**Background**

Our group's automation team looks after lines that run steel tube. Operators check size by hand with the line stopped, and out-of-round tube gets through. We want a small gantry-type gauging station with four powered heads that close on the tube, and a control cabinet beside it. We will build it for our own lines.

**Goals**

- Measure two diameters at right angles, ovality and offset, on tubes from 60 to 150 mm, repeatable to 0.05 mm.
- Each head moves at 100 mm/s, carries a gauging tool of up to 5 kg, and presses on the tube with at least 40 N whichever way it faces.
- Open heads leave 15 mm free all round the tube.
- A head survives a 200 N outward knock from the tube.
- A stop at either unit ends the pressing. No head may then fall, and only a deliberate reset restarts the station.

**Constraints**

- Twenty stations a year; a middle-priced product.
- The tube's axis lies 1,090 mm above the floor, give or take 25 mm from line to line. The concrete floor may be drilled.
- The station has 450 mm along the line and 900 mm across it. The cabinet has 700 by 700 mm of floor and 1,800 mm of height.
- Both units together weigh at most 260 kg, and they ship apart.
- Supply: 230 V, at most 850 W, and plant air at 0.6 MPa.
- The cabinet takes two of our 19-inch computers (IEC 60297, 4U, 450 mm deep, 15 kg each), a 17-inch monitor, keyboard and mouse.
- Hall air reaches 35 °C and carries scale and dust.
- The maker has a general metal shop with machining, sheet work, welding and painting. Its suppliers cover castings, extrusions, mouldings, grinding, plating, electronics and standard parts.

## Design

**1. Work out what the tube does to the station**

A moving head should weigh about 1.6 kg. With a 5 kg tool that is 6.6 × 9.81 = 65 N, which the top head must lift and the bottom head must push up. I allow 30 to 45 N for seal friction, still to be tested. Four heads pressing with 157 N each, at a friction of 0.25, let a running tube drag the stand with about 157 N.

**2. Use four fixed slides, not a turning pair**

Two opposed heads turning round the tube would measure at more angles. They would need a ring bearing wider than the open heads, and hoses that wind up. Four fixed slides give both diameters at once. The price is that four radii miss an oval lying at 45° to the heads and can't separate odd-lobed shapes.

**3. Make the portal stiff enough for the reading**

The slides sit on the front of a welded square, 490 mm outside, of 60 × 60 × 5 mm S235 tube. Take one upright alone, 352 mm from foot to gauge axis. A 200 N side load moves it 0.026 mm. A 40 × 40 × 3 mm tube would move 0.14 mm, well over the 0.05 mm we want to repeat. Two 6 mm dowels locate each bed.

**4. Let the cylinder ride on its slide**

An electric screw would need force control to follow an uneven tube; air yields by itself. A cylinder fixed behind the 180 mm slide plate would lengthen each bed by at least its body. So the rod stands still in an end block, and the 68 mm brass barrel travels on the plate behind the head.

- Bore 20 mm at 0.5 MPa: 314 mm² × 0.5 = 157 N to close.
- Less the 9.95 mm rod: 236 mm² × 0.5 = 118 N to open.
- A 16 mm bore would open with only 62 N, less than the 65 N weight.

The rod's line lies 3 mm from the head's axis, so pressing hardly tilts the carriage. The rod floats 0.5 mm each way in its end block, so it doesn't fight the size 15 profile rail.

**5. Cover the tube range with two hand settings**

The air stroke is 50 mm. The end block slides 60 mm along its bed and puts the open head's face 37 to 97 mm from the axis. At 97 mm a 150 mm tube has 22 mm free all round. A stop screw sets the innermost face between 6 and 36 mm. The right and bottom slide plates would meet at 25.5 mm, so small tubes need all four screws at 26 mm. That makes about 53 mm the smallest tube.

**6. Measure from the bed, not from the shoe**

Each bed has a magnetic scale read in 5 µm steps. The probe sits 1.5 mm behind the face of an acetal shoe. The radius is the scale reading less the probe's gap, so shoe wear drops out. Air blown round the probe keeps scale off it.

**7. Adjust height at the legs and anchor the feet**

Packing plates would need the stand lifted each time. Instead, four M20 screws in the legs move the table ±30 mm. At 2.5 mm pitch they lock themselves, and a bolt in each collar clamps the leg. At the top, 32 mm of each 36 mm spigot is still guided.

The base is 350 mm deep to fit the gap. With the stand at about 103 kg, it tips at 103 × 9.81 × 0.175 / 1.09 ≈ 162 N, roughly the tube's drag. Four M12 floor anchors are therefore compulsory.

**8. Build the cabinet round the rack**

The cabinet is a folded and welded frame, 600 mm square, with 31 rack units and a glazed door. A bought rack cabinet would also hold the computers. Ours puts the cable entries, earth studs and door pivots where we need them, but the two haven't been compared on cost.

Four roof fans move 640 m³/h in free air, which would hold 850 W to a 4 K rise. The 48 floor slots total only about 132 cm² and will cut that flow.

**9. Route air, leads and the stop**

Spring-return valves in the hood hold the heads open at rest. A stop button on each unit cuts the valve supply and dumps the air; only the blue button resets it. The cabinet's two buttons stand on its front above the door, 1,557 mm up: behind the door the stop would be out of quick reach. A pilot check plate at the valves holds up the top head. Cylinder tubes and scale leads of the top, left and right slides run inside the portal. One 17 mm trunk cable joins the units and unplugs under the side box.

**Making**

The slide pieces number at most 80 of a kind a year, which doesn't repay moulds or dies.

- Stand, portal and beds: S235, sawn, turned or laser-cut, then welded. The portal's holes and the beds' seats are machined after welding, so distortion doesn't reach them.
- Spigots: C45, turned and hard-chromed.
- Slide plates, end blocks and stop blocks: aluminium, milled from flat bar.
- Pistons: aluminium, turned.
- Barrels, glands and heads: brass, turned; it needs no coating in damp air.
- Rods: stainless 303, turned and ground.
- Hood, side box and cabinet sheet: 1.2 to 2 mm steel, laser-cut and folded.
- Bought: rails, scales, probes, seals, valves, fittings, connectors, locks, glass, fans and electrical units.

**Assembly and service**

1. Weld and paint the frames.
2. Fit spigots and posts to the base, then set on the table.
3. Mount the air units on the table plate.
4. Build each cylinder and head on the bench, then its slide on its bed.
5. Dowel and bolt the beds to the portal, fit the side box, and bolt the portal down.
6. Connect tubes and leads, then fit the hood.
7. Fit out the cabinet: buttons, uprights, shelves, power panel, computers, door, panels, roof.
8. Join the units, tie the trunk to the rear channel, test earth, leaks and stops, anchor the stand, and zero the heads on a master mandrel.

The hood comes off panel by panel. The cabinet's side and rear panels lift off once unlocked.

**Check**

- Tubes 60 to 150 mm: missed as routed. The heads reach the whole range, but the front loops of the top and right heads' leads clear tubes only to about 90 mm. Above that they need a new route, as does the top head's purge tube on the largest sizes.
- 15 mm free all round: missed as routed. The heads leave 22 mm at 150 mm, but the same loops spoil it on large tubes.
- Two diameters and offset: met by the layout. Two opposed radii add up to a diameter, and half their difference is the offset.
- Ovality: missed for an oval at 45° to the heads, which shows two equal diameters. Do the lines accept that, or want a second station turned by 45°?
- Repeatability 0.05 mm: to be tested.
- 5 kg at 100 mm/s: to be tested. The top head may need 110 N of its 118 N. That leaves 8 N to drive the exhaust air through the throttle; if the speed falls short, the cylinder needs a larger bore. Brass heads and barrels cost about 7 N of lift against aluminium ones. The shoe takes up the head's two M3 threads, so a tool bolts to a flat on the head's side with four M5 threads, 14 by 11 mm apart. The 200 N knock, 21 mm off that flat, pulls two screws with 200 × 21 / 11 = 382 N together, and 5 kg standing 60 mm off it with 49 × 60 / 11 = 267 N; one M5 screw of class 8.8 takes about 8 kN. On small tubes the tool must clear the next head. The flats of the top and left heads face the same corner, so their tools must also clear each other.
- 40 N pressing: to be tested. The bottom head should keep 157 − 65 − 45 = 47 N. Friction above 52 N would call for the larger bore here too.
- 200 N knock: met. The bed sees 200 N × 58.5 mm / 712 mm³ = 16 MPa at its slots, and the head's 4 mm dowel 200 N / 12.6 mm² = 16 MPa in shear. Mild steel yields at 235 MPa, or about 135 MPa in shear, so even a threefold peak at a slot's end is far below it.
- Height ±25 mm: met, ±30 mm.
- Station space: met by the stand, 810 mm by about 380 mm with tube loops. The heads begin 73 mm behind the base's front edge, so the guard's front plate stands 120 − 73 = 47 mm ahead of it and makes about 400 mm, still to be drawn. A loose trunk cable would bow about 80 mm behind the base and make 47 + 350 + 80 = 477 mm. Two ties through the rear channel keep it within about 35 mm, which makes 432 mm.
- Cabinet space: met, about 610 by 642 mm with the stop button, and 1,611 mm high.
- 260 kg: to be tested on a scale. An early estimate was 205 kg; a tally of the pieces gives about 232 kg, which leaves 28 kg for cables and guard.
- Shipping apart: met; the trunk unplugs.
- 850 W: met. Computers 600, fans 80, monitor 35 and the 24 V circuits, behind a 2 A fuse, 48 make 763 W before supply losses.
- Plant air at 0.6 MPa: met; it is regulated down to 0.5 MPa.
- Computers, monitor and keyboard: met. Each computer takes 4 of the 31 units on its own shelf and ends 100 mm short of the cabinet's rear. The 376 mm wide monitor and the 430 mm drawer for keyboard and mouse fit the 520 mm opening.
- 35 °C hall with scale and dust: to be tested. The cabinet's air inlet is small and has no filter. The fans also suck dust in through the gaps round door and panels. They must be turned to blow in through a filter mat under the roof cover, sized on their flow curve; slots and gaps then let the air out.
- Stop and reset: missed. A top head that is stopped while closed may still rest on the tube with its 65 N. The safety relay needs a delayed contact, so that the air is dumped only after the valves have opened the heads, 50 / 100 = 0.5 s at least, to be timed on the top head with 5 kg. The dump valve needs its own lead from that contact, with a plug, as the trunk's 28 cores are taken.
- No head falls: missed. The bottom head has no check plate and can sink up to 50 mm to its open end. The top head's check plate sits at the valves, so a torn tube would still drop it. The later dump lets the bottom head down at its throttled speed; the top head needs its check valve between the barrel's port and the throttle. The throttle already stands within 6 mm of the portal's beam, so a valve stacked under it would strike the beam; a place beside the port has to be worked out.
- Cost: not costed. Bought parts and shop hours must be priced before release to show whether it is middle-priced.

Three weak spots remain. The heads are unguarded and can pinch a hand with 157 N, more at the top head. The portal needs a guard with an interlocked door in the stop circuit. Through an opening for a 150 mm tube an arm reaches 850 mm (ISO 13857), so each tube size needs end plates that leave at most 20 mm round it, 120 mm from the heads, and the valves may have power only while a tube fills them. The scales must be zeroed after every switch-on. The door has no stay and mustn't be forced past 110°, where it meets the corner post; a stay has to be added.

The model that follows doesn't have the guard, the delayed dump, the top barrel's check valve, the new lead routes, the fans' filter or the door's stay yet. They hold up its release, as do the answer on ovality and the pricing.

design.py (build123d, millimetres) builds the pieces and their assembly, and ends with product, the parts list, where each made piece names the folder of its shop programs. Its other words: bodies: what moves as one, the first standing still; joins: how the copies of a body hold; joints: a tree, each at 0 in the pose drawn; stops: copies that meet at the end of a range; couples: gears, screws, belts and cables; cables: drawn only; order: each copy with the way it comes from, and how far; show: about six seconds of the product at work; yearly: how many are made in a year; spec: the ratings, loads, sizes and flows of such a product; drives: what moves each axis; tools: tool points with their payload. Part 1 of 4:

FILE: design.py
import math
from collections import namedtuple
from functools import cache

from build123d import *


# ---------------------------------------------------------------- standard sizes
G18, G14 = 9.73, 13.16  # pipe threads G1/8 and G1/4, major diameter
PITCH = {3: 0.5, 4: 0.7, 5: 0.8, 6: 1, 8: 1.25, 10: 1.5, 20: 2.5, G18: 0.907, G14: 1.337}
CORE = {3: 2.5, 4: 3.3, 5: 4.2, 6: 5, 8: 6.8, 10: 8.5, 20: 17.5, G18: 8.8, G14: 11.8}
CLEAR = {3: 3.4, 4: 4.5, 5: 5.5, 6: 6.6, 8: 9}
COUNTERBORE = {4: (8, 4.5), 5: (10, 5.5)}  # across, deep
SUNK_HEAD = 2.24  # ISO 10642 head, in thread diameters
CLINCH_HOLE, CLINCH_SHANK = {3: 4.2, 4: 5.4, 5: 6.4, 6: 8.7}, 0.9
GLAND_PITCH = 1.5
STUD_FLANGE, STUD_L, WASHER, LUG_T, LUG_L = (5.5, 1), 10, (9, 4.3, 0.8), 0.8, 18.3  # M4 weld stud, its washer and its ring terminal
SLIP, PRESS = 0.05, 0.03  # a dowel's play in the piece that is lifted off, and its grip in the other
PIN, PIN_SLOT = 6, 2  # of two dowels in a weldment one stands in a hole, the other in a slot this long
CAM_PLAY = 0.6  # between a lock's cam and the welded edge that it turns behind
EDGE = 0.5  # lead-in and broken edge of turned pieces

# ---------------------------------------------------------------- base and telescopic legs
STAND_W, STAND_D = 810, 350
MID_Y = STAND_D / 2
FOOT, FOOT_T, ANCHOR_HOLE = 100, 10, 14
ANCHOR_AT = (24, 24)  # four M12 floor anchors, set on site, take the drag of a running tube
CHANNEL_H, CHANNEL_W, CHANNEL_T = 60, 50, 4
BASE_TOP = FOOT_T + CHANNEL_H
POST_INSET = 28
POST_D, POST_WALL = 45, 4
SOCKET_D, SOCKET_BORE, SOCKET_H = 54, 45.5, 100
SOCKET_BOLTS = (27, 67)
BOSS_D, BOSS_H, BOSS_HOLE, BOSS_SPIGOT = 16, 5, 13, 4  # welded in, it gives an M8 bolt 9 mm of thread in a thin wall
COLLAR_TOP, COLLAR_H, COLLAR_BOLT = 578, 38, 16  # the bolt lies this far under the top
GUIDE_D, GUIDE_L, SPIGOT_D = 36, 92, 35.8
LIFT = 30  # each way from the middle
JACK, JACK_NUT, JACK_RELIEF = 20, 20, (16.4, 5)  # each spigot ends in a self-locking M20 stem, which runs in the collar's floor and carries the table
JACK_WASHER, JACK_TAPPED = (30, 10.5, 2.5), (16, 21)  # it stops the stem from being screwed out
TOMMY_HOLE, TOMMY_Z = 8, 628  # a bar in this hole turns the spigot
COLLAR_L, COLLAR_LAP, STEM_L = GUIDE_L + JACK_NUT, 10, JACK_NUT + 2 * LIFT
COLLAR_Z = COLLAR_TOP - COLLAR_L
POST_L = COLLAR_Z + COLLAR_LAP - BASE_TOP  # the weld to the collar is dressed flush
SPIGOT_Z = COLLAR_Z - LIFT
NECK_D, NECK_L = 32, 9  # the sleeve's bolt runs in this groove
SLEEVE_D, SLEEVE_BORE, SLEEVE_H, SLEEVE_BOLT = 45, 36.3, 66, 31
LEG_BOLT_L = 12

# ---------------------------------------------------------------- table and hood
TABLE_Z = 710
ANGLE, ANGLE_T = 35, 4
HOOD_W, HOOD_D = 800, 340
TABLE_W, TABLE_D, TABLE_T = 790, 330, 12  # the plate stays clear of the angles' 5 mm root radius
TABLE_WINDOWS = [((0, -45), (240, 150)), ((-325, 20), (70, 100)), ((325, -20), (70, 180))]  # scale and dust fall through
TABLE_TOP = TABLE_Z + ANGLE_T + TABLE_T
SPIGOT_L = TABLE_Z - SPIGOT_Z
NECK_Z = SPIGOT_L - SLEEVE_H + SLEEVE_BOLT
ANGLE_HOLES, ANGLE_HOLE_IN = (-280, 0, 280), 20
TABLE_SCREWS = [(x, s * (MID_Y - ANGLE_HOLE_IN)) for s in (-1, 1) for x in ANGLE_HOLES]
HOOD_H, HOOD_T, HOOD_RIM, HOOD_FOOT = 184, 1.5, 22, 36
HOOD_HOLES, HOOD_HOLE_IN = (-345, -115, 115, 345), 28
HOOD_CORNER_IN, HOOD_CORNER_Z, HOOD_TAB_IN = 22, (-55, 55), 5  # the four panels are screwed together and come off one by one
HOOD_NOTCH = 24  # lets a side be lifted over the table's angle
HOOD_SCREWS = [(x, s * (HOOD_D / 2 - HOOD_HOLE_IN)) for s in (-1, 1) for x in HOOD_HOLES]
AIR_INLET_AT, TRUNK_AT = (312, 110), (-206, 110)  # from the table's middle
VALVES_AT, VALVES_HOLES = (-40, 100), (-105, 105)
SERVICE_AT, SERVICE_HOLES, BOWL_HOLE = (190, 105), (-86, 86), 50  # the filter's bowl is drained and drawn off through the plate
AIR_SCREWS = [(at[0] + x, at[1]) for at, holes in ((VALVES_AT, VALVES_HOLES), (SERVICE_AT, SERVICE_HOLES)) for x in holes]
TRUNK_D, TRUNK_GLAND = 17, 25
TRUNK_TIES, TIE_HOLE = (-150, -290), 6  # ties through the rear channel's lower flange keep the trunk close to the base
ENTRY, ENTRY_HOLE, ENTRY_HOLES = (72, 46, 17), 40, (-28, 28)  # a split entry: the trunk's plug passes the hole
ENTRY_SCREWS = [(TRUNK_AT[0] + x, TRUNK_AT[1]) for x in ENTRY_HOLES]
STATION, STATION_SCREWS, STATION_ENTRY = (68, 53), [(-20, -27), (20, 27)], 13.5  # box of an emergency stop
BUTTON_L = 13  # behind the face of its box or of the cabinet
STATION_AT = (-330, -100)  # in the hood's open front corner, its button level with the rim
BRACKET, BRACKET_T, BRACKET_FOOT, BRACKET_HOLES = (56, 72, 96), 3, 20, [(-16, 55), (16, 55)]
BRACKET_SCREWS = [(STATION_AT[0] + x, STATION_AT[1] + y) for x, y in BRACKET_HOLES]

# ---------------------------------------------------------------- portal
GAUGE_Z = 1090
TUBE, TUBE_T, TUBE_R = 60, 5, 7.5
PORTAL_R = 215  # gauge axis to the middle of each member
PORTAL_FOOT, PORTAL_FOOT_T = (120, 110), 12
PORTAL_FOOT_SCREWS = [(x, y) for x in (-47, 47) for y in (-42, 42)]
PORTAL_PIN_X = 48  # the right foot stands on its dowel by its hole, the left by its slot
PORTAL_DOWELS = [(s * (PORTAL_R + PORTAL_PIN_X), 0) for s in (-1, 1)]
VENT_HOLE = 12
UPRIGHT_L = GAUGE_Z + PORTAL_R - TABLE_TOP - PORTAL_FOOT_T  # foot to the middle of the mitre
BUSH_HOLE, BUSH_BORE = 25, 21  # cable ways into the members
WAY_IN, WAY_OUT = -20, -300  # across a slide, from its axis
LANES = {"top": [(5, -5), (5, 0), (5, 5)], "bottom": [(-8, 0), (8, 0), (0, 0)], **dict.fromkeys(("left", "right"), [(0, -5), (-5, -5), (0, 0)])}  # of tubes and leads
VALVE_OF = {"left": 0, "bottom": 1, "right": 2, "top": 3}

# ---------------------------------------------------------------- slides: x outward from the gauge axis, z away from the bed
Slide = namedtuple("Slide", "name out up rear block extended stop")  # stop: the head's face on its stop screw; so set, no head can reach another
SLIDES = [Slide("top", (0, 0, 1), (-1, 0, 0), 1, 261, 50, 6.5), Slide("right", (1, 0, 0), (0, 0, 1), 1, 291, 25, 32),
          Slide("left", (-1, 0, 0), (0, 0, 1), -1, 291, 25, 32), Slide("bottom", (0, 0, -1), (-1, 0, 0), -1, 291, 15, 32)]
STROKE = 50
BLOCK_RANGE = (241, 301)
HEAD_D, HEAD_L, HEAD_FLAT, HEAD_SIDE = 48, 44, 21.5, 22
AIR_ROOM, LEAD_ROOM = (18, 17), (26, 17)  # across, deep
HEAD_AIR, HEAD_PLUG = 9, 37.5  # ports, from the body's front
HEAD_SCREWS, HEAD_DOWELS = (6, 22), (14,)
HEAD_TAPPED = (8, 9.5)  # thread, drill
TOOL_SEAT, TOOL_SCREWS = (-21, 0, 17.5), [(-21, y, z) for y in (-7, 7) for z in (12, 23)]  # a flat with four M5 threads carries a tool of 5 kg
PROBE_D, PROBE_L, PROBE_BACK = 12, 37, 1.5
PLUG_THREAD, FINE_PITCH = 8, 1
LID_D, LID_SPIGOT, LID_PLAY = 42, 2, 0.1
SHOE_T, SHOE_HOLE, CAP_T = 5, 13, 3
SHOE_LEAD, SHOE_SLOPE, SHOE_SUNK = 3, 30, 1  # the shoe rides over burrs and joints, and wears clear of its screws
LID_SCREWS = [(-12, -12), (12, 12)]
M3_TAPPED = (7, 8.5)
PLATE_L, PLATE_W, PLATE_T = 180, 40, 8
PLATE_TOP = -HEAD_FLAT
PLATE_SEAT, PLATE_RIB = 34.1, 1  # two ribs set the plate square on its carriage
DOWEL, DOWEL_L, DOWEL_HOLE = 4, 10, (6, 7)
BARREL_X, BARREL_D, BARREL_FLAT, BARREL_SIDE = 75, 40, 18.5, 19
BORE, END_WALL = 20, 2.5
PISTON_D, PISTON_L, PISTON_EDGE, PILOT = 19.6, 9, 0.8, 3.5  # the rod's end stands in a bored seat
BAND, BAND_Z, BAND_GROOVE = (19.95, 17, 2.5), 6, 2.6  # the piston runs on this, clear of the bore
BUMPER = (15, 11.5, 1)  # on both faces of the piston; the air gets round them
GLAND_SPIGOT, GLAND_FLANGE, GLAND_NECK = (19.95, 4.5), (36, 4), (18, 19)  # across, long
BARREL_L = END_WALL + PISTON_L + 2 * BUMPER[2] + STROKE + GLAND_SPIGOT[1]
BARREL_Z = PLATE_TOP + BARREL_FLAT
BARREL_SCREWS, BARREL_DOWELS, BARREL_TAPPED = (20, 42), (8, 56), (6, 7.2)
PORTS, PORT_WAYS, PORT_TAPPED, PORT_WAY_D = (4.5, 62.5), (3.6, 63), (5, 6.3), 1.5
GLAND_SCREWS = [(x, y) for x in (-10, 10) for y in (-10, 10)]
CORD, GROOVE_W, BORE_RING, ROD_RING = 1.5, 2, 17, 9.5  # O-rings
GLAND_ROOT, PISTON_ROOT, ROD_GROOVE = 17.5, 17.35, 12.6  # they squeeze the still ring by 17 %, the sliding ones by 12 %
PISTON_RING_Z, ROD_RING_Z, WIPER, WIPER_GRIP = 2.8, 17, (14, 3), 0.1  # the wiper's case is that much larger than its seat
ROD_D, ROD_BORE, ROD_L, ROD_TAPPED = 9.95, 10, 120, (13.5, 16)
ROD_FLATS, ROD_RUN_OUT = (9, 6), 3  # across, long: a spanner holds the rod while its screws are tightened; the gland's seals ride up the round run-out
ROD_SHOULDER, ROD_PLAY, ROD_HOLE, ROD_POCKET = 16, 0.2, 7, 11.5  # on a shoulder screw the rod floats 0.5 each way in its end block
RAIL_X, RAIL_L, RAIL_W, RAIL_H, RAIL_WAIST, RAIL_HOLES = 222, 180, 15, 15, 11, (-60, 0, 60)  # profile rail 15, tapped from below
CARRIAGE_X, CARRIAGE_H, CARRIAGE_W, CARRIAGE_GAP, CARRIAGE_L, CARRIAGE_BLOCK = 165, 28, 34, 4.3, 61.4, 39.4
CARRIAGE_HOLES = [(x, y) for x in (-13, 13) for y in (-13, 13)]
BED_X, BED_L, BED_W, BED_T = 117, 205, 80, 8
BED_TOP = PLATE_TOP - PLATE_T - CARRIAGE_H
BED_FOOT, BED_FOOT_T = (TUBE, 84), 8
BED_SLOTS, BED_SLOT_L, BED_SLOT_W, BED_SLOT_Z = (-18, 18), 40, CLEAR[5], 47
BED_BOLTS = [(x, BED_TOP - BED_SLOT_Z + z) for x in BED_SLOTS for z in (-12, 12)]
BED_PIN_X, BED_PINS, BED_PIN_L = 18, (17, 77), 12  # two dowels in the portal locate each bed
GUSSET, GUSSET_TIP = (30, 60), 6
BLOCK, BLOCK_NOTCH, BLOCK_BOLTS, BLOCK_TAPPED = (20, 44, 63), (RAIL_W + 0.1, 17), (-15, 15), (14, 17)
STOP_X, STOP, STOP_SCREWS, STOP_TAPPED, STOP_PIN_Z = 125, (12, 34, 26), (-11, 11), (10, 12), 21
STOP_PIN_L = 50  # it sets the head's face between 6 and 36 from the axis
DOG, DOG_X, DOG_HOLES = (8, 33.5, 10), 130, (-13, 13)  # meets the stop screw ahead of the carriage; as sawn it clears the plate's ribs
SCALE, SCALE_X, READER_GAP = (125, 10, 1.7), 217, 0.5  # magnetic scale behind the rail
READER, READER_HOLES = (32, 24, 10), [(-9, 17), (9, 17)]  # heights from the bed
HOLDER_SPAN, HOLDER_T, HOLDER_HOLES = (11, 37), 5, [(x, CARRIAGE_H + PLATE_T / 2) for x in (-5, 5)]
SCALE_Y = PLATE_W / 2 + HOLDER_T + READER[2] / 2
GAUGE = (0, MID_Y - TUBE / 2 - BED_FOOT_T - BED_W / 2, GAUGE_Z)
REACH = BARREL_X + END_WALL + BUMPER[2] + PISTON_L - PILOT + ROD_L  # head's face to the end block, drawn in

# ---------------------------------------------------------------- air distributor
DISTRIBUTOR, DISTRIBUTOR_AT = (50, 125, 40), (PORTAL_R + TUBE / 2, 70, 938)
DISTRIBUTOR_PORTS = [(10, 8), (24, -8), (38, 8), (52, -8)]
DISTRIBUTOR_SCREWS = [(90, 13), (115, -13)]
GALLERY_L, G14_DEEP, G18_DEEP = 119, 10, 9

# ---------------------------------------------------------------- side box: x toward the front, y up, z away from the portal
BOX_L, BOX_H, BOX_W, BOX_T = 350, 244, 80, 2
BOX_AT = (-PORTAL_R - TUBE / 2, MID_Y, 1270)
ROOF_SLOPE, ROOF_LEG = 12, 86
BOX_LUG = (40, TUBE, 6)  # by this the box rests on the beam while its screws go in
BOX_SCREWS = [(x, y) for x in (-15, 15) for y in (-100, 30)]
VALVE_THREAD, TRUNK_COUPLING, VALVE_COUPLING = 20, 27, 23  # circular connectors M27 and M23
BOX_GLANDS = [(12, 128, 27), (12, 150, 27), (12, 128, 49), (12, 150, 49), (12, -50, 38), (VALVE_THREAD, -85, 38), (TRUNK_GLAND, -125, 38)]  # thread, x, z
WAVE_T = 0.5  # at each pivot a wave washer presses the lid on a nylon washer, so that it stays open
BOX_LID, BOX_LID_Y, BOX_LOCK_Y = (BOX_L - 2 * (BOX_T + WASHER[2]), 220, 21.4), -9.5, -82
BOX_LID_SCREW, BOX_EARTH = (80, 68), (-150, -30)
BOARD, BOARD_T, BOARD_Y, STANDOFF_H = (200, 120), 1.6, 4, 10
BOARD_HOLES, BOARD_HOLE = [(x, y) for x in (-94, 0, 94) for y in (-54, 54)], 3.2
TRUNK_SOCKET, VALVE_SOCKET, STOP_SOCKET = (-55, -12), (-8, -42), (-85, 16)  # on the board
PLUG_H, FLAT_PLUG_H = 13, 20  # mated: a terminal plug, and a D-sub plug pressed on flat cable
SOCKET_HOLES = [(x + s * apart / 2, y) for (x, y), apart in ((TRUNK_SOCKET, 63.5), (VALVE_SOCKET, 47.04)) for s in (-1, 1)]  # D-sub 37 and 25, IEC 60807
PROBE_SOCKETS, LEAD_GLANDS = [(85, y) for y in (36, -12, 12, -36)], (1, 0, 3, 2)
LOCK_D, LOCK_FLATS, LOCK_L, LOCK_CAM, LOCK_PLAY = 19, 16, 25, 35, 0.3
STRIP = (60, 10, 3)  # stop for door and lid, and ledge for the glass

# ---------------------------------------------------------------- cabinet: x from its middle, y from its front
CAB_AT = (-818, -80, 0)
CAB, CAB_T, PANEL_T = 600, 1.5, 1.2
CAB_MID = CAB / 2
CASTOR_H, CASTOR_AT, CASTOR_HOLES = 70, (246, 246), [(x, y) for x in (-24, 24) for y in (-24, 24)]
CASTOR_CHANNEL, CASTOR_CHANNEL_L = (70, 40, 3), 560
LEVELLERS = (-140, 140)  # screwed down, these feet keep the cabinet from rolling
PLINTH_H = 72
FLOOR_Z = CASTOR_H + CASTOR_CHANNEL[1] + CAB_T
CEILING_Z = 1535
CORNER, CORNER_R = 40, 3
OPENING = CAB - 2 * CORNER
TOP_H, TOP_LIP = 57, 20
ROOF, ROOF_H = 603, 15
ROOF_Z = CEILING_Z + TOP_H + PANEL_T
ROOF_SCREWS = [(x, y) for x in (-250, 250) for y in (-288, 288)]
FANS, FAN, FAN_T, FAN_HOLE = [(x, y) for x in (-70, 70) for y in (-70, 70)], 120, 38, 115
FAN_FLANGE, FAN_HUB, GUARD_T = 5, 64, 1.6
FAN_SCREWS = [(x, y) for x in (-52.5, 52.5) for y in (-52.5, 52.5)]
COVER, COVER_FOOT = (450, 550, 18), 16
COVER_SCREWS = [(x, y) for x in (-234, 234) for y in (-220, 220)]
VENT_SLOT, VENT_PITCH = (56, 5), (66, 14)
COVER_VENTS, FLOOR_VENTS = (4, 18), (4, 12)
TRUNK_IN, MAINS_IN, MAINS_GLAND, BOOT_H = (-160, 520), (150, 520), 16, 135
PLINTH_EARTH, ROOF_EARTH, DOOR_EARTH = (190, 380), (215, 500), (200, 150)
PANEL_EARTHS, PANEL_EARTH_Z = (-150, 150, -205), 210
U, RACK_UNITS, RACK_Z = 44.45, 31, 123.3  # IEC 60297 rack
RACK_COLUMN, RACK_CLEAR, RACK_HOLE, RACK_HOLES = 465.1 / 2, 450 / 2, 9.5, (6.35, U / 2, U - 6.35)
RACK_Y, RACK_T, RACK_LEG, RACK_SIDE_HOLE = 65, 2, 40, 22
RACK_FLANGE = OPENING / 2 - RACK_CLEAR
RACK_BOLT_Y = CAB_MID - RACK_Y - RACK_SIDE_HOLE
CABLE_STRIP_W = 45
DEPTH_RAIL, DEPTH_RAIL_UNITS = (40, 20), (0, 14, 25)
PANEL, PANEL_PEGS, PEG_IN, PEG_L, PEG_HOLE = (516, 1421, 20), (-180, 180), 11.5, 4, 7.5  # the panels stand over screw heads; shut, they can't be lifted off them
PANEL_LOCKS, CAM_SLOT, LOCK_ROOM, PANEL_TILT = (-170, 170), (72, 6), 5, 1  # the locks clear a rail that is welded 4 mm low
PANEL_LOCK_Z = RACK_Z + (DEPTH_RAIL_UNITS[2] + 0.5) * U - DEPTH_RAIL[0] / 2 - LOCK_ROOM - LOCK_D / 2
CATCH_X, CATCH, CATCH_L = 60, (16, 5), 50  # a pot magnet on the top rail keeps an unlocked panel standing
SHELF_PLAY, SHELF_SHIM = 1, (18, 6.4)  # a side, for the coats, the cage nuts' lips and the welded frame; at each screw a shim, chosen to suit, fills it
SHELF, SHELF_LIP, SHELF_SIDE, SHELF_SLOT = (OPENING - 2 * (RACK_T + SHELF_PLAY), 462), 21, 35, (11, U / 2)
SHELF_UNITS = ((5, U / 2), (11, U / 2), (17, SHELF_SLOT[0]), (19, U / 2))  # rack unit of the screws, top above them
SHELF_VENTS = (3, 12)
RUNNER, RUNNER_X, RUNNER_Y, RUNNER_HOLES = (35, 280, 20), 180, 220, (-120, 120)
DRAWER, DRAWER_Y, DRAWER_TRAVEL = (430, 300, 21), 212, 200
PULL_HOLES, PULL_Z = (-32, 32), 12
DRAWER_LIP, DRAWER_LIP_Y = (420, 3, 8), 145  # keep keyboard and mouse aboard
COMPUTER, COMPUTER_EAR, COMPUTER_BEZEL = (430, 450, 177), (482.6, 2.5), 15
COMPUTER_SCREWS = [(x, z) for x in (-RACK_COLUMN, RACK_COLUMN) for z in (RACK_HOLES[2], 3 * U + RACK_HOLES[0])]
COMPUTER_WINDOWS = [[(-35, 45), (62, 45), (22, 134), (-35, 134)], [(116, 45), (138, 45), (138, 134), (76, 134)]]
MONITOR, MONITOR_AT, MONITOR_RISE, MONITOR_TILT = (376, 305, 42), (14, 190), 52, 12
BUTTONS, BUTTON_Z, BUTTON_HOLE, CONTACT = (100, 160), 21.6, 22.3, (30, 34, 30)  # emergency stop and reset, on the top frame's front above the door
POWER_PANEL, POWER_UNITS = (SHELF[1], 175, 12), (1, 4)
POWER_SCREWS = [(x, s * (POWER_UNITS[1] - POWER_UNITS[0]) * U / 2) for x in (-RACK_BOLT_Y, RACK_BOLT_Y) for s in (-1, 1)]
DIN_L, DIN_HOLES, DIN_W, DIN_H = 360, (-170, 0, 170), 35, 7.5  # EN 60715 rail
MAINS, BREAKER, SUPPLY, RELAY, TERMINALS = -140, -85, -5, 70, 120  # along the rail; all are safe to the finger
SOCKET_STRIP_UNIT = 9
DOOR, DOOR_WASHER, WINDOW = (512, 1420, 15), 1.6, (348, 1270)
DOOR_Z = FLOOR_Z + DOOR_WASHER + DOOR[1] / 2
PIVOT, PIVOT_D, PIVOT_L, DOOR_SWING = (249.5, 8), 6, 10, 110  # square open, the door's heel clears the computers' ears
DOOR_STOP_X = -200
GLASS, GLASS_T, GLASS_LEDGES = (370, 1292), 5, (-100, 100)
GASKET_T, GASKET_SET, GASKET_LAP = 2, 1.4, 13  # sponge, free and squeezed
RETAINER_L, RETAINER_FOOT, RETAINER_LIP, RETAINER_STUDS, RETAINER_X = 1280, 18, 13, (-600, -300, 0, 300, 600), 199
STUD_WASHER = (12, 4.3, 1)
LATCH_AT, LATCH, LATCH_CUT, LATCH_SPINDLE, LATCH_SCREWS = (-227, 977), (26, 116), (20, 100), 38, (-35, 15)
LATCH_GRIP = CORNER + CAM_PLAY

# ---------------------------------------------------------------- features
UP, DOWN, FRONT, BACK, LEFT, RIGHT = (0, 0, 1), (0, 0, -1), (0, -1, 0), (0, 1, 0), (-1, 0, 0), (1, 0, 0)
LOW, HIGH = (Align.CENTER, Align.CENTER, Align.MIN), (Align.CENTER, Align.CENTER, Align.MAX)


def at(point, z=UP, x=None):
    """A place at the point, with its z (and x) pointing that way."""
    return Location(Plane(point, x_dir=x, z_dir=z))


def block(x, y, z, mode=Mode.ADD):
    """A box between two values on each axis."""
    with Locations((sum(x) / 2, sum(y) / 2, sum(z) / 2)):
        Box(abs(x[1] - x[0]), abs(y[1] - y[0]), abs(z[1] - z[0]), mode=mode)


def both(size):
    return -size / 2, size / 2


def peg(d, low, high):
    with Locations((0, 0, low)):
        Cylinder(d / 2, high - low, align=LOW)


def hexagon(flats, low, high, mode=Mode.ADD):
    with BuildSketch(Plane.XY.offset(low)) as outline:
        RegularPolygon(flats / 2, 6, major_radius=False)
    extrude(outline.sketch, high - low, mode=mode)


def bore(d, depth):
    Cylinder(d / 2, depth, align=HIGH, mode=Mode.SUBTRACT)


def tapped(d, thread, drilled):
    bore(d, thread)
    bore(CORE[d], drilled)


def counterbored(d, depth):
    bore(CLEAR[d], depth)
    bore(*COUNTERBORE[d])


def countersunk(d, depth, sunk=0):
    bore(CLEAR[d], depth)
    Cone(0, SUNK_HEAD * d / 2 + sunk, SUNK_HEAD * d / 2 + sunk, align=HIGH, mode=Mode.SUBTRACT)


def outside(d, low, high, first=EDGE, last=EDGE):
    """Radius and height along a turned diameter, with its ends chamfered."""
    return [(d / 2 - first, low), *[(d / 2, low + first)] * bool(first), *[(d / 2, high - last)] * bool(last), (d / 2 - last, high)]


def inside(d, low, high, first=EDGE, last=EDGE):
    return [(d - r, z) for r, z in outside(d, low, high, first, last)]


def groove(d, root, middle, width=GROOVE_W):
    return [(d / 2, middle - width / 2), (root / 2, middle - width / 2), (root / 2, middle + width / 2), (d / 2, middle + width / 2)]


def turned(outer, inner=None):
    """Revolves the section between an outer and an inner profile, both listed upward."""
    inner = inner or [(0, outer[0][1]), (0, outer[-1][1])]
    with BuildSketch(Plane.XZ) as section:
        Polygon(*outer, *inner[::-1], align=None)
    revolve(section.sketch, Axis.Z)


def mitre(point, waste):
    """Saws off all that lies on that side of the point."""
    split(bisect_by=Plane(point, z_dir=waste), keep=Keep.BOTTOM)


def fold(edge, length, leg, t, spread=0, angle=90):
    """Folds a leg from a sheet's edge (x outward, z through the sheet) at an inner radius of one thickness; gives the leg's far edge."""
    pivot = Axis(edge.from_local_coords((0, 0, 2 * t if angle > 0 else -t)), edge.y_dir * (-1 if angle > 0 else 1))
    root = Face.make_rect(length, t, Plane(edge.from_local_coords((0, 0, t / 2)), x_dir=edge.y_dir, z_dir=edge.x_dir))
    revolve(root, pivot, abs(angle))
    way = Axis((0, 0, 0), pivot.direction)
    bent = Plane(pivot.position + (edge.origin - pivot.position).rotate(way, abs(angle)), x_dir=edge.x_dir.rotate(way, abs(angle)), z_dir=edge.z_dir.rotate(way, abs(angle)))
    with Locations(bent):
        Box(leg, length + 2 * spread, t, align=(Align.MIN, Align.CENTER, Align.MIN))
    return Plane(bent.from_local_coords((leg, 0, 0)), x_dir=bent.x_dir, z_dir=bent.z_dir)


def rim(side, reach):
    return Plane(Vector(side) * reach, x_dir=side, z_dir=UP)


def pan(length, width, t, heights, lip=0):
    """A sheet on z = 0 with walls of these outer heights at front, back, left and right; lip turns the tops of the first two inward."""
    flat = length - 4 * t, width - 4 * t
    Box(*flat, t, align=LOW)
    for side, height in zip((FRONT, BACK, LEFT, RIGHT), heights):
        along, across = flat if side[1] else flat[::-1]
        if height:
            lipped = lip and side[1]
            top = fold(rim(side, across / 2), along, height - (4 if lipped else 2) * t, t, spread=t - 0.2)
            if lipped:
                fold(top, along, lip - 2 * t, t)


def vents(columns, rows):
    with BuildSketch() as field:
        with GridLocations(*VENT_PITCH, columns, rows):
            SlotOverall(*VENT_SLOT)
    extrude(field.sketch, 2 * CAB_T, mode=Mode.SUBTRACT)


def lock_holes(points):
    with BuildSketch() as hole:
        Circle((LOCK_D + LOCK_PLAY) / 2)
        Rectangle(LOCK_FLATS + LOCK_PLAY, 2 * LOCK_D, mode=Mode.INTERSECT)
    for point in points:
        extrude(Pos(point) * hole.sketch, 2 * PANEL_T, mode=Mode.SUBTRACT)


# ---------------------------------------------------------------- base and legs
def channel(width, height, wall, length):
    block(both(length), both(width), (0, height))
    block(both(length), both(width - 2 * wall), (wall, height), Mode.SUBTRACT)


def base_channel(length, ties=()):
    with BuildPart() as part:
        channel(CHANNEL_H, CHANNEL_W, CHANNEL_T, length)
        for s in (-1, 1):
            mitre((s * (length / 2 - CHANNEL_W), 0, 0), (s, 0, -1))
        for x in ties:
            with Locations(at((x, CHANNEL_H / 2, CHANNEL_W - 8), BACK)):
                bore(TIE_HOLE, CHANNEL_T)
    return part.part


def make_long_channel():
    return base_channel(STAND_W, TRUNK_TIES)


def make_short_channel():
    return base_channel(STAND_D)


def make_foot_plate():
    with BuildPart() as part:
        with BuildSketch():
            RectangleRounded(FOOT, FOOT, 2)
            with Locations(ANCHOR_AT):
                Circle(ANCHOR_HOLE / 2, mode=Mode.SUBTRACT)
        extrude(amount=FOOT_T)
    return part.part


SOCKET_SECTION = outside(SOCKET_D, 0, SOCKET_H), inside(SOCKET_BORE, 0, SOCKET_H)
COLLAR_OUTSIDE = outside(POST_D - 2 * POST_WALL - 0.2, 0, COLLAR_LAP, last=0) + outside(POST_D, COLLAR_LAP, COLLAR_L - COLLAR_H, 0, 0) + outside(SOCKET_D, COLLAR_L - COLLAR_H, COLLAR_L, last=1.5)
COLLAR_GUIDE = inside(GUIDE_D, JACK_NUT, COLLAR_L, 0)
SLEEVE_SECTION = outside(SLEEVE_D, 0, SLEEVE_H), inside(SLEEVE_BORE, 0, SLEEVE_H)
STEM_SECTION, SPIGOT_SECTION = outside(JACK, 0, STEM_L, 1.5, 0), outside(SPIGOT_D, STEM_L, SPIGOT_L, 1, 1)
BOSS_SECTION = outside(BOSS_HOLE - 0.1, -BOSS_SPIGOT, 0, last=0) + outside(BOSS_D, 0, BOSS_H, 0)


def leg_ring(section, d, bolts, hole=BOSS_HOLE):
    with BuildPart() as part:
        turned(*section)
        with Locations(*[at((d / 2, 0, z), RIGHT) for z in bolts]):
            bore(hole, d / 2)
    return part.part


def make_post_socket():
    return leg_ring(SOCKET_SECTION, SOCKET_D, SOCKET_BOLTS)


def make_post_collar():
    return leg_ring((COLLAR_OUTSIDE, inside(JACK, 0, JACK_NUT, 0, 0) + COLLAR_GUIDE), SOCKET_D, [COLLAR_L - COLLAR_BOLT], 8)


def make_table_sleeve():
    return leg_ring(SLEEVE_SECTION, SLEEVE_D, [SLEEVE_BOLT])


def make_bolt_boss():
    with BuildPart() as part:
        turned(BOSS_SECTION)
        Hole(4)
    return part.part


def make_post():
    with BuildPart() as part:
        with BuildSketch():
            Circle(POST_D / 2)
            Circle(POST_D / 2 - POST_WALL, mode=Mode.SUBTRACT)
        extrude(amount=POST_L)
    return part.part


def make_spigot():
    root, width = JACK_RELIEF
    with BuildPart() as part:
        turned(STEM_SECTION[:2] + groove(JACK, root, STEM_L - width / 2, width)[:3] + SPIGOT_SECTION[:2] + groove(SPIGOT_D, NECK_D, NECK_Z, NECK_L) + SPIGOT_SECTION[2:])
        with Locations(at((0, 0, 0), DOWN)):
            tapped(10, *JACK_TAPPED)
        with Locations(at((SPIGOT_D / 2, 0, TOMMY_Z - SPIGOT_Z), RIGHT)):
            bore(TOMMY_HOLE, SPIGOT_D)
    return part.part


# ---------------------------------------------------------------- table and hood
def table_angle(length, holes=()):
    with BuildPart() as part:
        block(both(length), (0, ANGLE), (0, ANGLE))
        block(both(length), (ANGLE_T, ANGLE), (ANGLE_T, ANGLE), Mode.SUBTRACT)
        for s in (-1, 1):
            mitre((s * length / 2, 0, 0), (s, 1, 0))
        for x in holes:
            with Locations((x, ANGLE_HOLE_IN, ANGLE_T)):
                bore(CLEAR[6], ANGLE_T)
    return part.part


def make_long_angle():
    return table_angle(STAND_W, ANGLE_HOLES)


def make_short_angle():
    return table_angle(STAND_D)


def under_portal(points):
    return [(s * PORTAL_R + x, y) for s in (-1, 1) for x, y in points]


def make_table_plate():
    holes = [(6, TABLE_SCREWS), (5, HOOD_SCREWS + AIR_SCREWS + ENTRY_SCREWS + BRACKET_SCREWS), (CLEAR[8], under_portal(PORTAL_FOOT_SCREWS)), (PIN - PRESS, PORTAL_DOWELS),
             (G14, [AIR_INLET_AT]), (ENTRY_HOLE, [TRUNK_AT]), (BOWL_HOLE, [SERVICE_AT])]
    with BuildPart() as part:
        with BuildSketch():
            RectangleRounded(TABLE_W, TABLE_D, 3)
            for middle, size in TABLE_WINDOWS:
                with Locations(middle):
                    RectangleRounded(*size, 15, mode=Mode.SUBTRACT)
            for d, points in holes:
                with Locations(*points):
                    Circle(d / 2, mode=Mode.SUBTRACT)
        extrude(amount=TABLE_T)
    return part.part


def make_hood_side():
    with BuildPart() as part:  # lies on its outer face, its foot at -y
        pan(HOOD_W, HOOD_H, HOOD_T, (HOOD_FOOT, HOOD_RIM, HOOD_FOOT, HOOD_FOOT))
        with Locations(*[at((x, -HOOD_H / 2, HOOD_HOLE_IN), FRONT) for x in HOOD_HOLES]):
            bore(CLEAR[5], HOOD_T)
        with Locations(*[at((s * HOOD_W / 2, y, HOOD_CORNER_IN), (s, 0, 0)) for s in (-1, 1) for y in HOOD_CORNER_Z]):
            bore(CLEAR[4], HOOD_T)
    return part.part


def make_hood_end():
    t = HOOD_T
    with BuildPart() as part:  # its ends lie inside the returns of the sides
        Box(HOOD_D - 2 * HOOD_TAB_IN, HOOD_H - 4 * t, t, align=LOW)
        for side, leg in ((FRONT, HOOD_FOOT), (BACK, HOOD_RIM)):
            fold(rim(side, HOOD_H / 2 - 2 * t), HOOD_D - 2 * (leg + t), leg - 2 * t, t)
        for s in (-1, 1):
            block((s * (HOOD_D / 2 - HOOD_FOOT - t), s * HOOD_D), (-HOOD_H, HOOD_NOTCH - HOOD_H / 2), (0, t), Mode.SUBTRACT)
        with Locations(*[(x, y, t) for x in both(HOOD_D - 2 * HOOD_CORNER_IN) for y in HOOD_CORNER_Z]):
            bore(CLINCH_HOLE[4], t)
    return part.part


def make_stop_bracket():
    (width, length, height), t = BRACKET, BRACKET_T
    with BuildPart() as part:  # drawn upside down: x runs to the left
        Box(width, length, t, align=LOW)
        wall = fold(rim(BACK, length / 2), width, height - 4 * t, t)
        fold(wall, width, BRACKET_FOOT, t, angle=-90)
        with Locations(*[(-x, y, t) for x, y in STATION_SCREWS]):
            bore(CLEAR[4], t)
        with Locations(*[(x, y, height) for x, y in BRACKET_HOLES]):
            bore(CLEAR[5], t)
    return part.part


# ---------------------------------------------------------------- portal
def square_tube(size, wall, radius, low, high):
    with BuildSketch(Plane.XY.offset(low)) as section:
        RectangleRounded(size, size, radius)
        RectangleRounded(size - 2 * wall, size - 2 * wall, radius - wall, mode=Mode.SUBTRACT)
    extrude(section.sketch, high - low)


def wall_holes(holes):
    for d, point, side in holes:
        with Locations(at(point, side)):
            bore(d, 2 * TUBE_T)


def upright_holes(side):
    """Diameter, place and face of each hole in the left (-1) or right (1) upright; z = 0 at the gauge axis."""
    holes = [(5, (x, -TUBE / 2, z), FRONT) for x, z in BED_BOLTS] + [(PIN - PRESS, (-BED_PIN_X, -TUBE / 2, BED_TOP - z), FRONT) for z in BED_PINS]
    holes += [(BUSH_HOLE, (-side * TUBE / 2, 0, z), (-side, 0, 0)) for z in (WAY_IN, WAY_OUT)]
    if side < 0:
        return holes + [(5, (-TUBE / 2, -x, BOX_AT[2] + y - GAUGE_Z), LEFT) for x, y in BOX_SCREWS]
    return holes + [(5, (TUBE / 2, DISTRIBUTOR_AT[1] + y - MID_Y, DISTRIBUTOR_AT[2] + z - GAUGE_Z), RIGHT) for y, z in DISTRIBUTOR_SCREWS]


BAR_HOLES = [(5, (x, -TUBE / 2, -z), FRONT) for x, z in BED_BOLTS]  # z along the bar, x downward
BAR_HOLES += [(PIN - PRESS, (BED_PIN_X, -TUBE / 2, z - BED_TOP), FRONT) for z in BED_PINS]
BEAM_HOLES = BAR_HOLES + [(BUSH_HOLE, (TUBE / 2, 0, -WAY_IN), RIGHT)]


def upright(side):
    with BuildPart() as part:
        square_tube(TUBE, TUBE_T, TUBE_R, PORTAL_R - UPRIGHT_L, PORTAL_R + TUBE / 2)
        mitre((0, 0, PORTAL_R), (-side, 0, 1))
        wall_holes(upright_holes(side))
    return part.part


def make_left_upright():
    return upright(-1)


def make_right_upright():
    return upright(1)


def make_portal_beam():
    with BuildPart() as part:
        square_tube(TUBE, TUBE_T, TUBE_R, *both(2 * PORTAL_R + TUBE))
        for s in (-1, 1):
            mitre((0, 0, s * PORTAL_R), (1, 0, s))
        wall_holes(BEAM_HOLES)
    return part.part


def make_portal_bar():
    with BuildPart() as part:
        square_tube(TUBE, TUBE_T, TUBE_R, *both(2 * PORTAL_R - TUBE))
        wall_holes(BAR_HOLES)
    return part.part


def make_portal_foot():
    with BuildPart() as part:
        with BuildSketch():
            RectangleRounded(*PORTAL_FOOT, 5)
            for d, points in ((8, PORTAL_FOOT_SCREWS), (PIN + SLIP, [(PORTAL_PIN_X, 0)]), (VENT_HOLE, [(0, 0)])):
                with Locations(*points):
                    Circle(d / 2, mode=Mode.SUBTRACT)
            with Locations((-PORTAL_PIN_X, 0)):
                SlotCenterToCenter(PIN_SLOT, PIN + SLIP, mode=Mode.SUBTRACT)
        extrude(amount=PORTAL_FOOT_T)
    return part.part


# ---------------------------------------------------------------- slide: bed, stop and end block
BED_RAIL_HOLES = [(RAIL_X + x, 0) for x in RAIL_HOLES]
BED_STOP_HOLES = [(STOP_X, y) for y in STOP_SCREWS]
BLOCK_SLOTS, BLOCK_SLOT_L = [(sum(BLOCK_RANGE) / 2 + BLOCK[0] / 2, y) for y in BLOCK_BOLTS], BLOCK_RANGE[1] - BLOCK_RANGE[0] - 0.6


def make_bed():
    with BuildPart() as part:
        with BuildSketch():
            with Locations((BED_X + BED_L / 2, 0)):
                Rectangle(BED_L, BED_W)
            with Locations(*BED_RAIL_HOLES):
                Circle(CLEAR[5] / 2, mode=Mode.SUBTRACT)
            with Locations(*BED_STOP_HOLES):
                Circle(CLEAR[4] / 2, mode=Mode.SUBTRACT)
            with Locations(*BLOCK_SLOTS):  # their ends stop the end block
                SlotCenterToCenter(BLOCK_SLOT_L, CLEAR[6], mode=Mode.SUBTRACT)
        extrude(amount=-BED_T)
    return part.part


def make_bed_foot():
    with BuildPart() as part:
        with BuildSketch():
            Rectangle(*BED_FOOT, align=(Align.CENTER, Align.MAX))
            with Locations(*[(x, -BED_SLOT_Z) for x in BED_SLOTS]):
                SlotCenterToCenter(BED_SLOT_L, BED_SLOT_W, rotation=90, mode=Mode.SUBTRACT)
            with Locations((BED_PIN_X, -BED_PINS[0])):
                Circle((PIN + SLIP) / 2, mode=Mode.SUBTRACT)
            with Locations((BED_PIN_X, -BED_PINS[1])):
                SlotCenterToCenter(PIN_SLOT, PIN + SLIP, rotation=90, mode=Mode.SUBTRACT)
        extrude(amount=BED_FOOT_T)
    return part.part


def make_gusset():
    (w, h), tip = GUSSET, GUSSET_TIP
    with BuildPart() as part:
        with BuildSketch():
            Polygon((tip, 0), (w, 0), (w, tip), (tip, h), (0, h), (0, tip), align=None)
        extrude(amount=BED_FOOT_T)
    return part.part


def make_stop_block():
    with BuildPart() as part:
        Box(*STOP, align=LOW)
        with Locations(*[at((0, y, 0), DOWN) for y in STOP_SCREWS]):
            tapped(4, *STOP_TAPPED)
        with Locations(at((STOP[0] / 2, 0, STOP_PIN_Z), RIGHT)):
            bore(5, STOP[0])
    return part.part


def make_stop_dog():
    with BuildPart() as part:
        Box(*DOG, align=HIGH)
        with Locations(*[(0, y) for y in DOG_HOLES]):
            bore(4, DOG[2])
    return part.part


def make_reader_holder():
    with BuildPart() as part:  # y = 0 on the bed
        block(both(READER[0]), HOLDER_SPAN, (0, HOLDER_T))
        for d, points in ((3, READER_HOLES), (CLEAR[3], HOLDER_HOLES)):
            with Locations(*[(x, y, HOLDER_T) for x, y in points]):
                bore(d, HOLDER_T)
    return part.part


def make_end_block():
    with BuildPart() as part:
        with BuildSketch(Plane.YZ):
            Rectangle(*BLOCK[1:], align=(Align.CENTER, Align.MIN))
            Rectangle(*BLOCK_NOTCH, align=(Align.CENTER, Align.MIN), mode=Mode.SUBTRACT)  # the rail guides the block while it is set
        extrude(amount=BLOCK[0])
        with Locations(*[at((BLOCK[0] / 2, y, 0), DOWN) for y in BLOCK_BOLTS]):
            tapped(6, *BLOCK_TAPPED)
        with Locations(at((BLOCK[0], 0, BARREL_Z - BED_TOP), RIGHT)):
            bore(ROD_HOLE, BLOCK[0])
            bore(ROD_POCKET, BLOCK[0] - ROD_SHOULDER + ROD_PLAY)
    return part.part


# ---------------------------------------------------------------- slide: plate, cylinder and head
PLATE_SCREWS = [SHOE_T + x for x in HEAD_SCREWS] + [BARREL_X + x for x in BARREL_SCREWS]
PLATE_DOWELS = [SHOE_T + x for x in HEAD_DOWELS] + [BARREL_X + x for x in BARREL_DOWELS]
PLATE_CARRIAGE_HOLES = [(CARRIAGE_X + x, y) for x, y in CARRIAGE_HOLES]
PLATE_DOG_HOLES = [(DOG_X, y) for y in DOG_HOLES]
PLATE_EDGE_HOLES = {s: [(CARRIAGE_X + x, s * PLATE_W / 2, -PLATE_T / 2) for x, _ in HOLDER_HOLES] for s in (-1, 1)}  # the reader goes on whichever edge is at the rear


def make_slide_plate():
    with BuildPart() as part:
        block((SHOE_T, SHOE_T + PLATE_L), both(PLATE_W), (-PLATE_T - PLATE_RIB, 0))
        block((SHOE_T, SHOE_T + PLATE_L), both(PLATE_SEAT), (-PLATE_T - PLATE_RIB, -PLATE_T), Mode.SUBTRACT)
        with Locations(*PLATE_CARRIAGE_HOLES, *PLATE_DOG_HOLES):
            counterbored(4, PLATE_T)
        with Locations(*[at(place, (0, s, 0)) for s, places in PLATE_EDGE_HOLES.items() for place in places]):
            tapped(3, *M3_TAPPED)
        with Locations(*[at((x, 0, -PLATE_T), DOWN) for x in PLATE_SCREWS]):
            counterbored(4, PLATE_T)
        with Locations(*[(x, 0) for x in PLATE_DOWELS]):
            bore(DOWEL - PRESS, PLATE_T)
    return part.part


def seat(flat, size, screws, depths, dowels):
    """The flat on which a round body sits, at +x, with its screws and dowels."""
    block((flat, size), both(size), both(4 * size), Mode.SUBTRACT)
    with Locations(*[at((flat, 0, z), RIGHT) for z in screws]):
        tapped(4, *depths)
    with Locations(*[at((flat, 0, z), RIGHT) for z in dowels]):
        bore(DOWEL + SLIP, DOWEL_HOLE[0])
        bore(DOWEL - 0.2, DOWEL_HOLE[1])


BARREL_SECTION = outside(BARREL_D, 0, BARREL_L), [(0, 0), (0, END_WALL)] + inside(BORE, END_WALL, BARREL_L, 0)


@cache
def make_barrel():
    with BuildPart() as part:
        turned(*BARREL_SECTION)
        seat(BARREL_FLAT, BARREL_D, BARREL_SCREWS, BARREL_TAPPED, BARREL_DOWELS)
        block(both(BARREL_D), (BARREL_SIDE, BARREL_D), (0, BARREL_L), Mode.SUBTRACT)
        with Locations(*[at((0, BARREL_SIDE, z), BACK) for z in PORTS]):
            tapped(5, *PORT_TAPPED)
        with Locations(*[at((0, BARREL_SIDE, z), BACK) for z in PORT_WAYS]):
            bore(PORT_WAY_D, BARREL_SIDE)
        with Locations(*[(x, y, BARREL_L) for x, y in GLAND_SCREWS]):
            tapped(3, *M3_TAPPED)
    return part.part


def make_mirrored_barrel():
    with BuildPart() as part:
        add(mirror(make_barrel(), Plane.XZ, mode=Mode.PRIVATE))
    return part.part


GLAND_L = GLAND_FLANGE[1] + GLAND_NECK[1]
GLAND_RING_Z = -2
GLAND_NOSE = outside(GLAND_SPIGOT[0], -GLAND_SPIGOT[1], 0, last=0)
GLAND_BODY = outside(GLAND_FLANGE[0], 0, GLAND_FLANGE[1], 0.3, 0.3) + outside(GLAND_NECK[0], GLAND_FLANGE[1], GLAND_L, 0, 1)
GLAND_BORE, WIPER_SEAT = inside(ROD_BORE, -GLAND_SPIGOT[1], GLAND_L - WIPER[1]), inside(WIPER[0], GLAND_L - WIPER[1], GLAND_L, 0, 0.3)


def make_cylinder_gland():
    with BuildPart() as part:
        turned(GLAND_NOSE[:2] + groove(GLAND_SPIGOT[0], GLAND_ROOT, GLAND_RING_Z) + GLAND_NOSE[2:] + GLAND_BODY,
               GLAND_BORE[:2] + groove(ROD_BORE, ROD_GROOVE, ROD_RING_Z) + GLAND_BORE[2:] + WIPER_SEAT)
        with Locations(*[(x, y, GLAND_FLANGE[1]) for x, y in GLAND_SCREWS]):
            countersunk(3, GLAND_FLANGE[1])
    return part.part


PISTON_SKIRT, PISTON_SEAT = outside(PISTON_D, 0, PISTON_L, PISTON_EDGE, PISTON_EDGE), inside(ROD_BORE, PISTON_L - PILOT, PISTON_L, 0, 0.3)


def make_piston():
    with BuildPart() as part:
        turned(PISTON_SKIRT[:2] + groove(PISTON_D, PISTON_ROOT, PISTON_RING_Z) + groove(PISTON_D, BAND[1], BAND_Z, BAND_GROOVE) + PISTON_SKIRT[2:], [(0, 0), (0, PISTON_L - PILOT)] + PISTON_SEAT)
        with Locations(at((0, 0, 0), DOWN)):
            countersunk(5, PISTON_L)
    return part.part


ROD_SECTION = outside(ROD_D, 0, ROD_L)


def make_piston_rod():
    across, length = ROD_FLATS
    with BuildPart() as part:
        turned(ROD_SECTION)
        with BuildSketch(Plane.XZ):
            with Locations(*[(x, ROD_L) for x in both(across + ROD_D)]):
                RectangleRounded(ROD_D, 2 * (length + ROD_RUN_OUT), ROD_RUN_OUT)
        extrude(amount=ROD_D, both=True, mode=Mode.SUBTRACT)
        with Locations(at((0, 0, 0), DOWN), (0, 0, ROD_L)):
            tapped(5, *ROD_TAPPED)
    return part.part


HEAD_OUTSIDE = outside(HEAD_D, 0, HEAD_L)
HEAD_AIR_ROOM, HEAD_LEAD_ROOM = inside(AIR_ROOM[0], 0, AIR_ROOM[1], last=0), inside(LEAD_ROOM[0], HEAD_L - LEAD_ROOM[1], HEAD_L, 0)


def make_head():
    with BuildPart() as part:
        turned(HEAD_OUTSIDE, HEAD_AIR_ROOM + inside(PROBE_D, AIR_ROOM[1], HEAD_L - LEAD_ROOM[1], 0, 0) + HEAD_LEAD_ROOM)
        seat(HEAD_FLAT, HEAD_D, HEAD_SCREWS, HEAD_TAPPED, HEAD_DOWELS)
        block(both(HEAD_D), (-HEAD_D, -HEAD_SIDE), (0, HEAD_L), Mode.SUBTRACT)
        block((-HEAD_D, TOOL_SEAT[0]), both(HEAD_D), (0, HEAD_L), Mode.SUBTRACT)
        with Locations(*[at(place, LEFT) for place in TOOL_SCREWS]):
            tapped(5, *HEAD_TAPPED)
        with Locations(at((0, -HEAD_SIDE, HEAD_AIR), FRONT)):
            tapped(5, HEAD_TAPPED[0], HEAD_SIDE)
        with Locations(at((0, -HEAD_SIDE, HEAD_PLUG), FRONT)):
            bore(PLUG_THREAD, HEAD_SIDE)
        with Locations(*[at((x, y, z), way) for x, y in LID_SCREWS for z, way in ((0, DOWN), (HEAD_L, UP))]):
            tapped(3, *M3_TAPPED)
    return part.part


SHOE_FACE = HEAD_D - 2 * SHOE_LEAD / math.tan(math.radians(SHOE_SLOPE))
SHOE_SECTION = outside(AIR_ROOM[0] - LID_PLAY, -LID_SPIGOT, 0, last=0) + outside(HEAD_D, 0, SHOE_T - SHOE_LEAD, 0.3, 0) + [(SHOE_FACE / 2, SHOE_T)]
CAP_SECTION = outside(LEAD_ROOM[0] - LID_PLAY, -LID_SPIGOT, 0, last=0) + outside(LID_D, 0, CAP_T, 0.3, 0.3)


def make_head_shoe():
    with BuildPart() as part:
        turned(SHOE_SECTION, inside(SHOE_HOLE, -LID_SPIGOT, SHOE_T, 0, 0))  # air blows out round the probe
        with Locations(*[(x, y, SHOE_T) for x, y in LID_SCREWS]):
            countersunk(3, SHOE_T, SHOE_SUNK)
    return part.part


def make_head_cap():
    with BuildPart() as part:
        turned(CAP_SECTION)
        with Locations(*[(x, y, CAP_T) for x, y in LID_SCREWS]):
            countersunk(3, CAP_T)
    return part.part

def make_distributor():
    w, length, h = DISTRIBUTOR
    with BuildPart() as part:
        block((0, w), (0, length), both(h))
        with Locations(at((w / 2, length, 0), BACK)):
            tapped(G14, G14_DEEP, GALLERY_L)
        with Locations(*[at((0, y, z), LEFT) for y, z in DISTRIBUTOR_PORTS]):
            tapped(G18, G18_DEEP, w / 2 + 2)
        with Locations(*[at((w, y, z), RIGHT) for y, z in DISTRIBUTOR_SCREWS]):
            counterbored(5, w)
    return part.part


# ---------------------------------------------------------------- side box
def make_side_box():
    t = BOX_T
    with BuildPart() as part:  # the corners are welded and dressed
        pan(BOX_L, BOX_H, t, (BOX_W, 0, BOX_W, BOX_W))
        with Locations(Pos(0, BOX_H / 2 - t - 0.2, 2 * t) * Rot(ROOF_SLOPE, 0, 0)):  # the end walls follow the roof
            for s in (-1, 1):
                block((s * (BOX_L / 2 - t), s * BOX_L), (0, BOX_W), (0, 2 * BOX_W), Mode.SUBTRACT)
        fold(rim(BACK, BOX_H / 2 - 2 * t), BOX_L - 4 * t, ROOF_LEG, t, spread=t - 0.2, angle=90 + ROOF_SLOPE)
        with Locations(*[(x, y, t) for x, y in BOX_SCREWS]):
            bore(CLEAR[5], t)
        with Locations(*[(x, BOARD_Y + y, t) for x, y in BOARD_HOLES]):
            bore(CLINCH_HOLE[3], t)
        for thread, x, z in BOX_GLANDS:
            with Locations(at((x, -BOX_H / 2, z), FRONT)):
                bore(thread + 0.3, t)
        with Locations(*[at((s * BOX_L / 2, *BOX_LID_SCREW), (s, 0, 0)) for s in (-1, 1)]):
            bore(CLEAR[4], t)
    return part.part


def make_box_lug():
    with BuildPart() as part:
        Box(*BOX_LUG, align=LOW)
    return part.part


def make_box_lid():
    with BuildPart() as part:
        pan(*BOX_LID[:2], PANEL_T, [BOX_LID[2]] * 4)
        lock_holes([(0, BOX_LOCK_Y - BOX_LID_Y)])
        with Locations(*[at((s * BOX_LID[0] / 2, BOX_LID_SCREW[0] - BOX_LID_Y, BOX_W - BOX_LID_SCREW[1]), (s, 0, 0)) for s in (-1, 1)]):
            bore(CLINCH_HOLE[4], PANEL_T)
    return part.part


def make_stop_strip():
    with BuildPart() as part:
        Box(*STRIP, align=(Align.CENTER, Align.MIN, Align.MIN))
    return part.part


def make_amplifier_board():
    with BuildPart() as part:
        with BuildSketch():
            Rectangle(*BOARD)
            with Locations(*BOARD_HOLES, *SOCKET_HOLES):
                Circle(BOARD_HOLE / 2, mode=Mode.SUBTRACT)
        extrude(amount=BOARD_T)
    return part.part


# ---------------------------------------------------------------- cabinet frame
def make_plinth():
    with BuildPart() as part:  # drawn upside down: x runs to the left
        pan(CAB, CAB, CAB_T, [PLINTH_H] * 4)
        vents(*FLOOR_VENTS)
        for d, (x, y) in ((CLINCH_HOLE[5], PIVOT), (TRUNK_GLAND + 0.3, TRUNK_IN), (MAINS_GLAND + 0.3, MAINS_IN)):
            with Locations((-x, y - CAB_MID, CAB_T)):
                bore(d, CAB_T)
        with Locations(*[(x, y, CAB_T) for along in PANEL_PEGS for x, y in ((PEG_IN - CAB_MID, along), (CAB_MID - PEG_IN, along), (along, CAB_MID - PEG_IN))]):
            bore(CLEAR[4], CAB_T)
    return part.part


CASTOR_CHANNEL_HOLES = [(CLINCH_HOLE[6], s * CASTOR_AT[1] + x, y) for s in (-1, 1) for x, y in CASTOR_HOLES] + [(BOSS_HOLE, x, 0) for x in LEVELLERS]


def make_castor_channel():
    with BuildPart() as part:
        channel(*CASTOR_CHANNEL, CASTOR_CHANNEL_L)
        for d, x, y in CASTOR_CHANNEL_HOLES:
            with Locations((x, y, CASTOR_CHANNEL[2])):
                bore(d, CASTOR_CHANNEL[2])
    return part.part


def make_corner_post():
    with BuildPart() as part:
        square_tube(CORNER, CAB_T, CORNER_R, 0, CEILING_Z - FLOOR_Z)
    return part.part


def make_top_frame():
    with BuildPart() as part:
        pan(CAB, CAB, CAB_T, (TOP_H, TOP_H, TOP_H - 2, TOP_H - 2), TOP_LIP)
        with BuildSketch():
            RectangleRounded(OPENING - 10, OPENING - 10, 5)
            with Locations((PIVOT[0], PIVOT[1] - CAB_MID)):
                Circle(CLINCH_HOLE[5] / 2)
        extrude(amount=CAB_T, mode=Mode.SUBTRACT)
        with Locations(*[at((x, -CAB_MID, BUTTON_Z), FRONT) for x in BUTTONS]):
            bore(BUTTON_HOLE, CAB_T)
        with Locations(*[(x, y, TOP_H) for x, y in ROOF_SCREWS]):
            bore(CLINCH_HOLE[4], CAB_T)
    return part.part


def make_depth_rail():
    (width, leg), t = DEPTH_RAIL, CAB_T
    with BuildPart() as part:
        Box(OPENING, width - 4 * t, t, align=LOW)
        for side in (FRONT, BACK):
            fold(rim(side, width / 2 - 2 * t), OPENING, leg - 2 * t, t)
        with Locations(*[(x, 0, t) for x in (-RACK_BOLT_Y, 0, RACK_BOLT_Y)]):
            bore(CLEAR[6], t)
        with Locations((CATCH_X, 0, t)):
            bore(CLEAR[4], t)
        with Locations(*[(x, -width / 2, CORNER - LOCK_L + CAM_PLAY - CAM_SLOT[1] / 2) for x in PANEL_LOCKS]):  # the panel's cams turn into these
            Box(CAM_SLOT[0], 2 * t, CAM_SLOT[1], mode=Mode.SUBTRACT)
    return part.part


def make_roof():
    with BuildPart() as part:
        pan(ROOF, ROOF, PANEL_T, [ROOF_H] * 4)
        with BuildSketch():
            for d, points in ((CLEAR[4], ROOF_SCREWS), (CLINCH_HOLE[4], COVER_SCREWS), (FAN_HOLE, FANS)):
                with Locations(*points):
                    Circle(d / 2)
            with Locations(*FANS), Locations(*FAN_SCREWS):
                Circle(CLINCH_HOLE[4] / 2)
        extrude(amount=PANEL_T, mode=Mode.SUBTRACT)
    return part.part
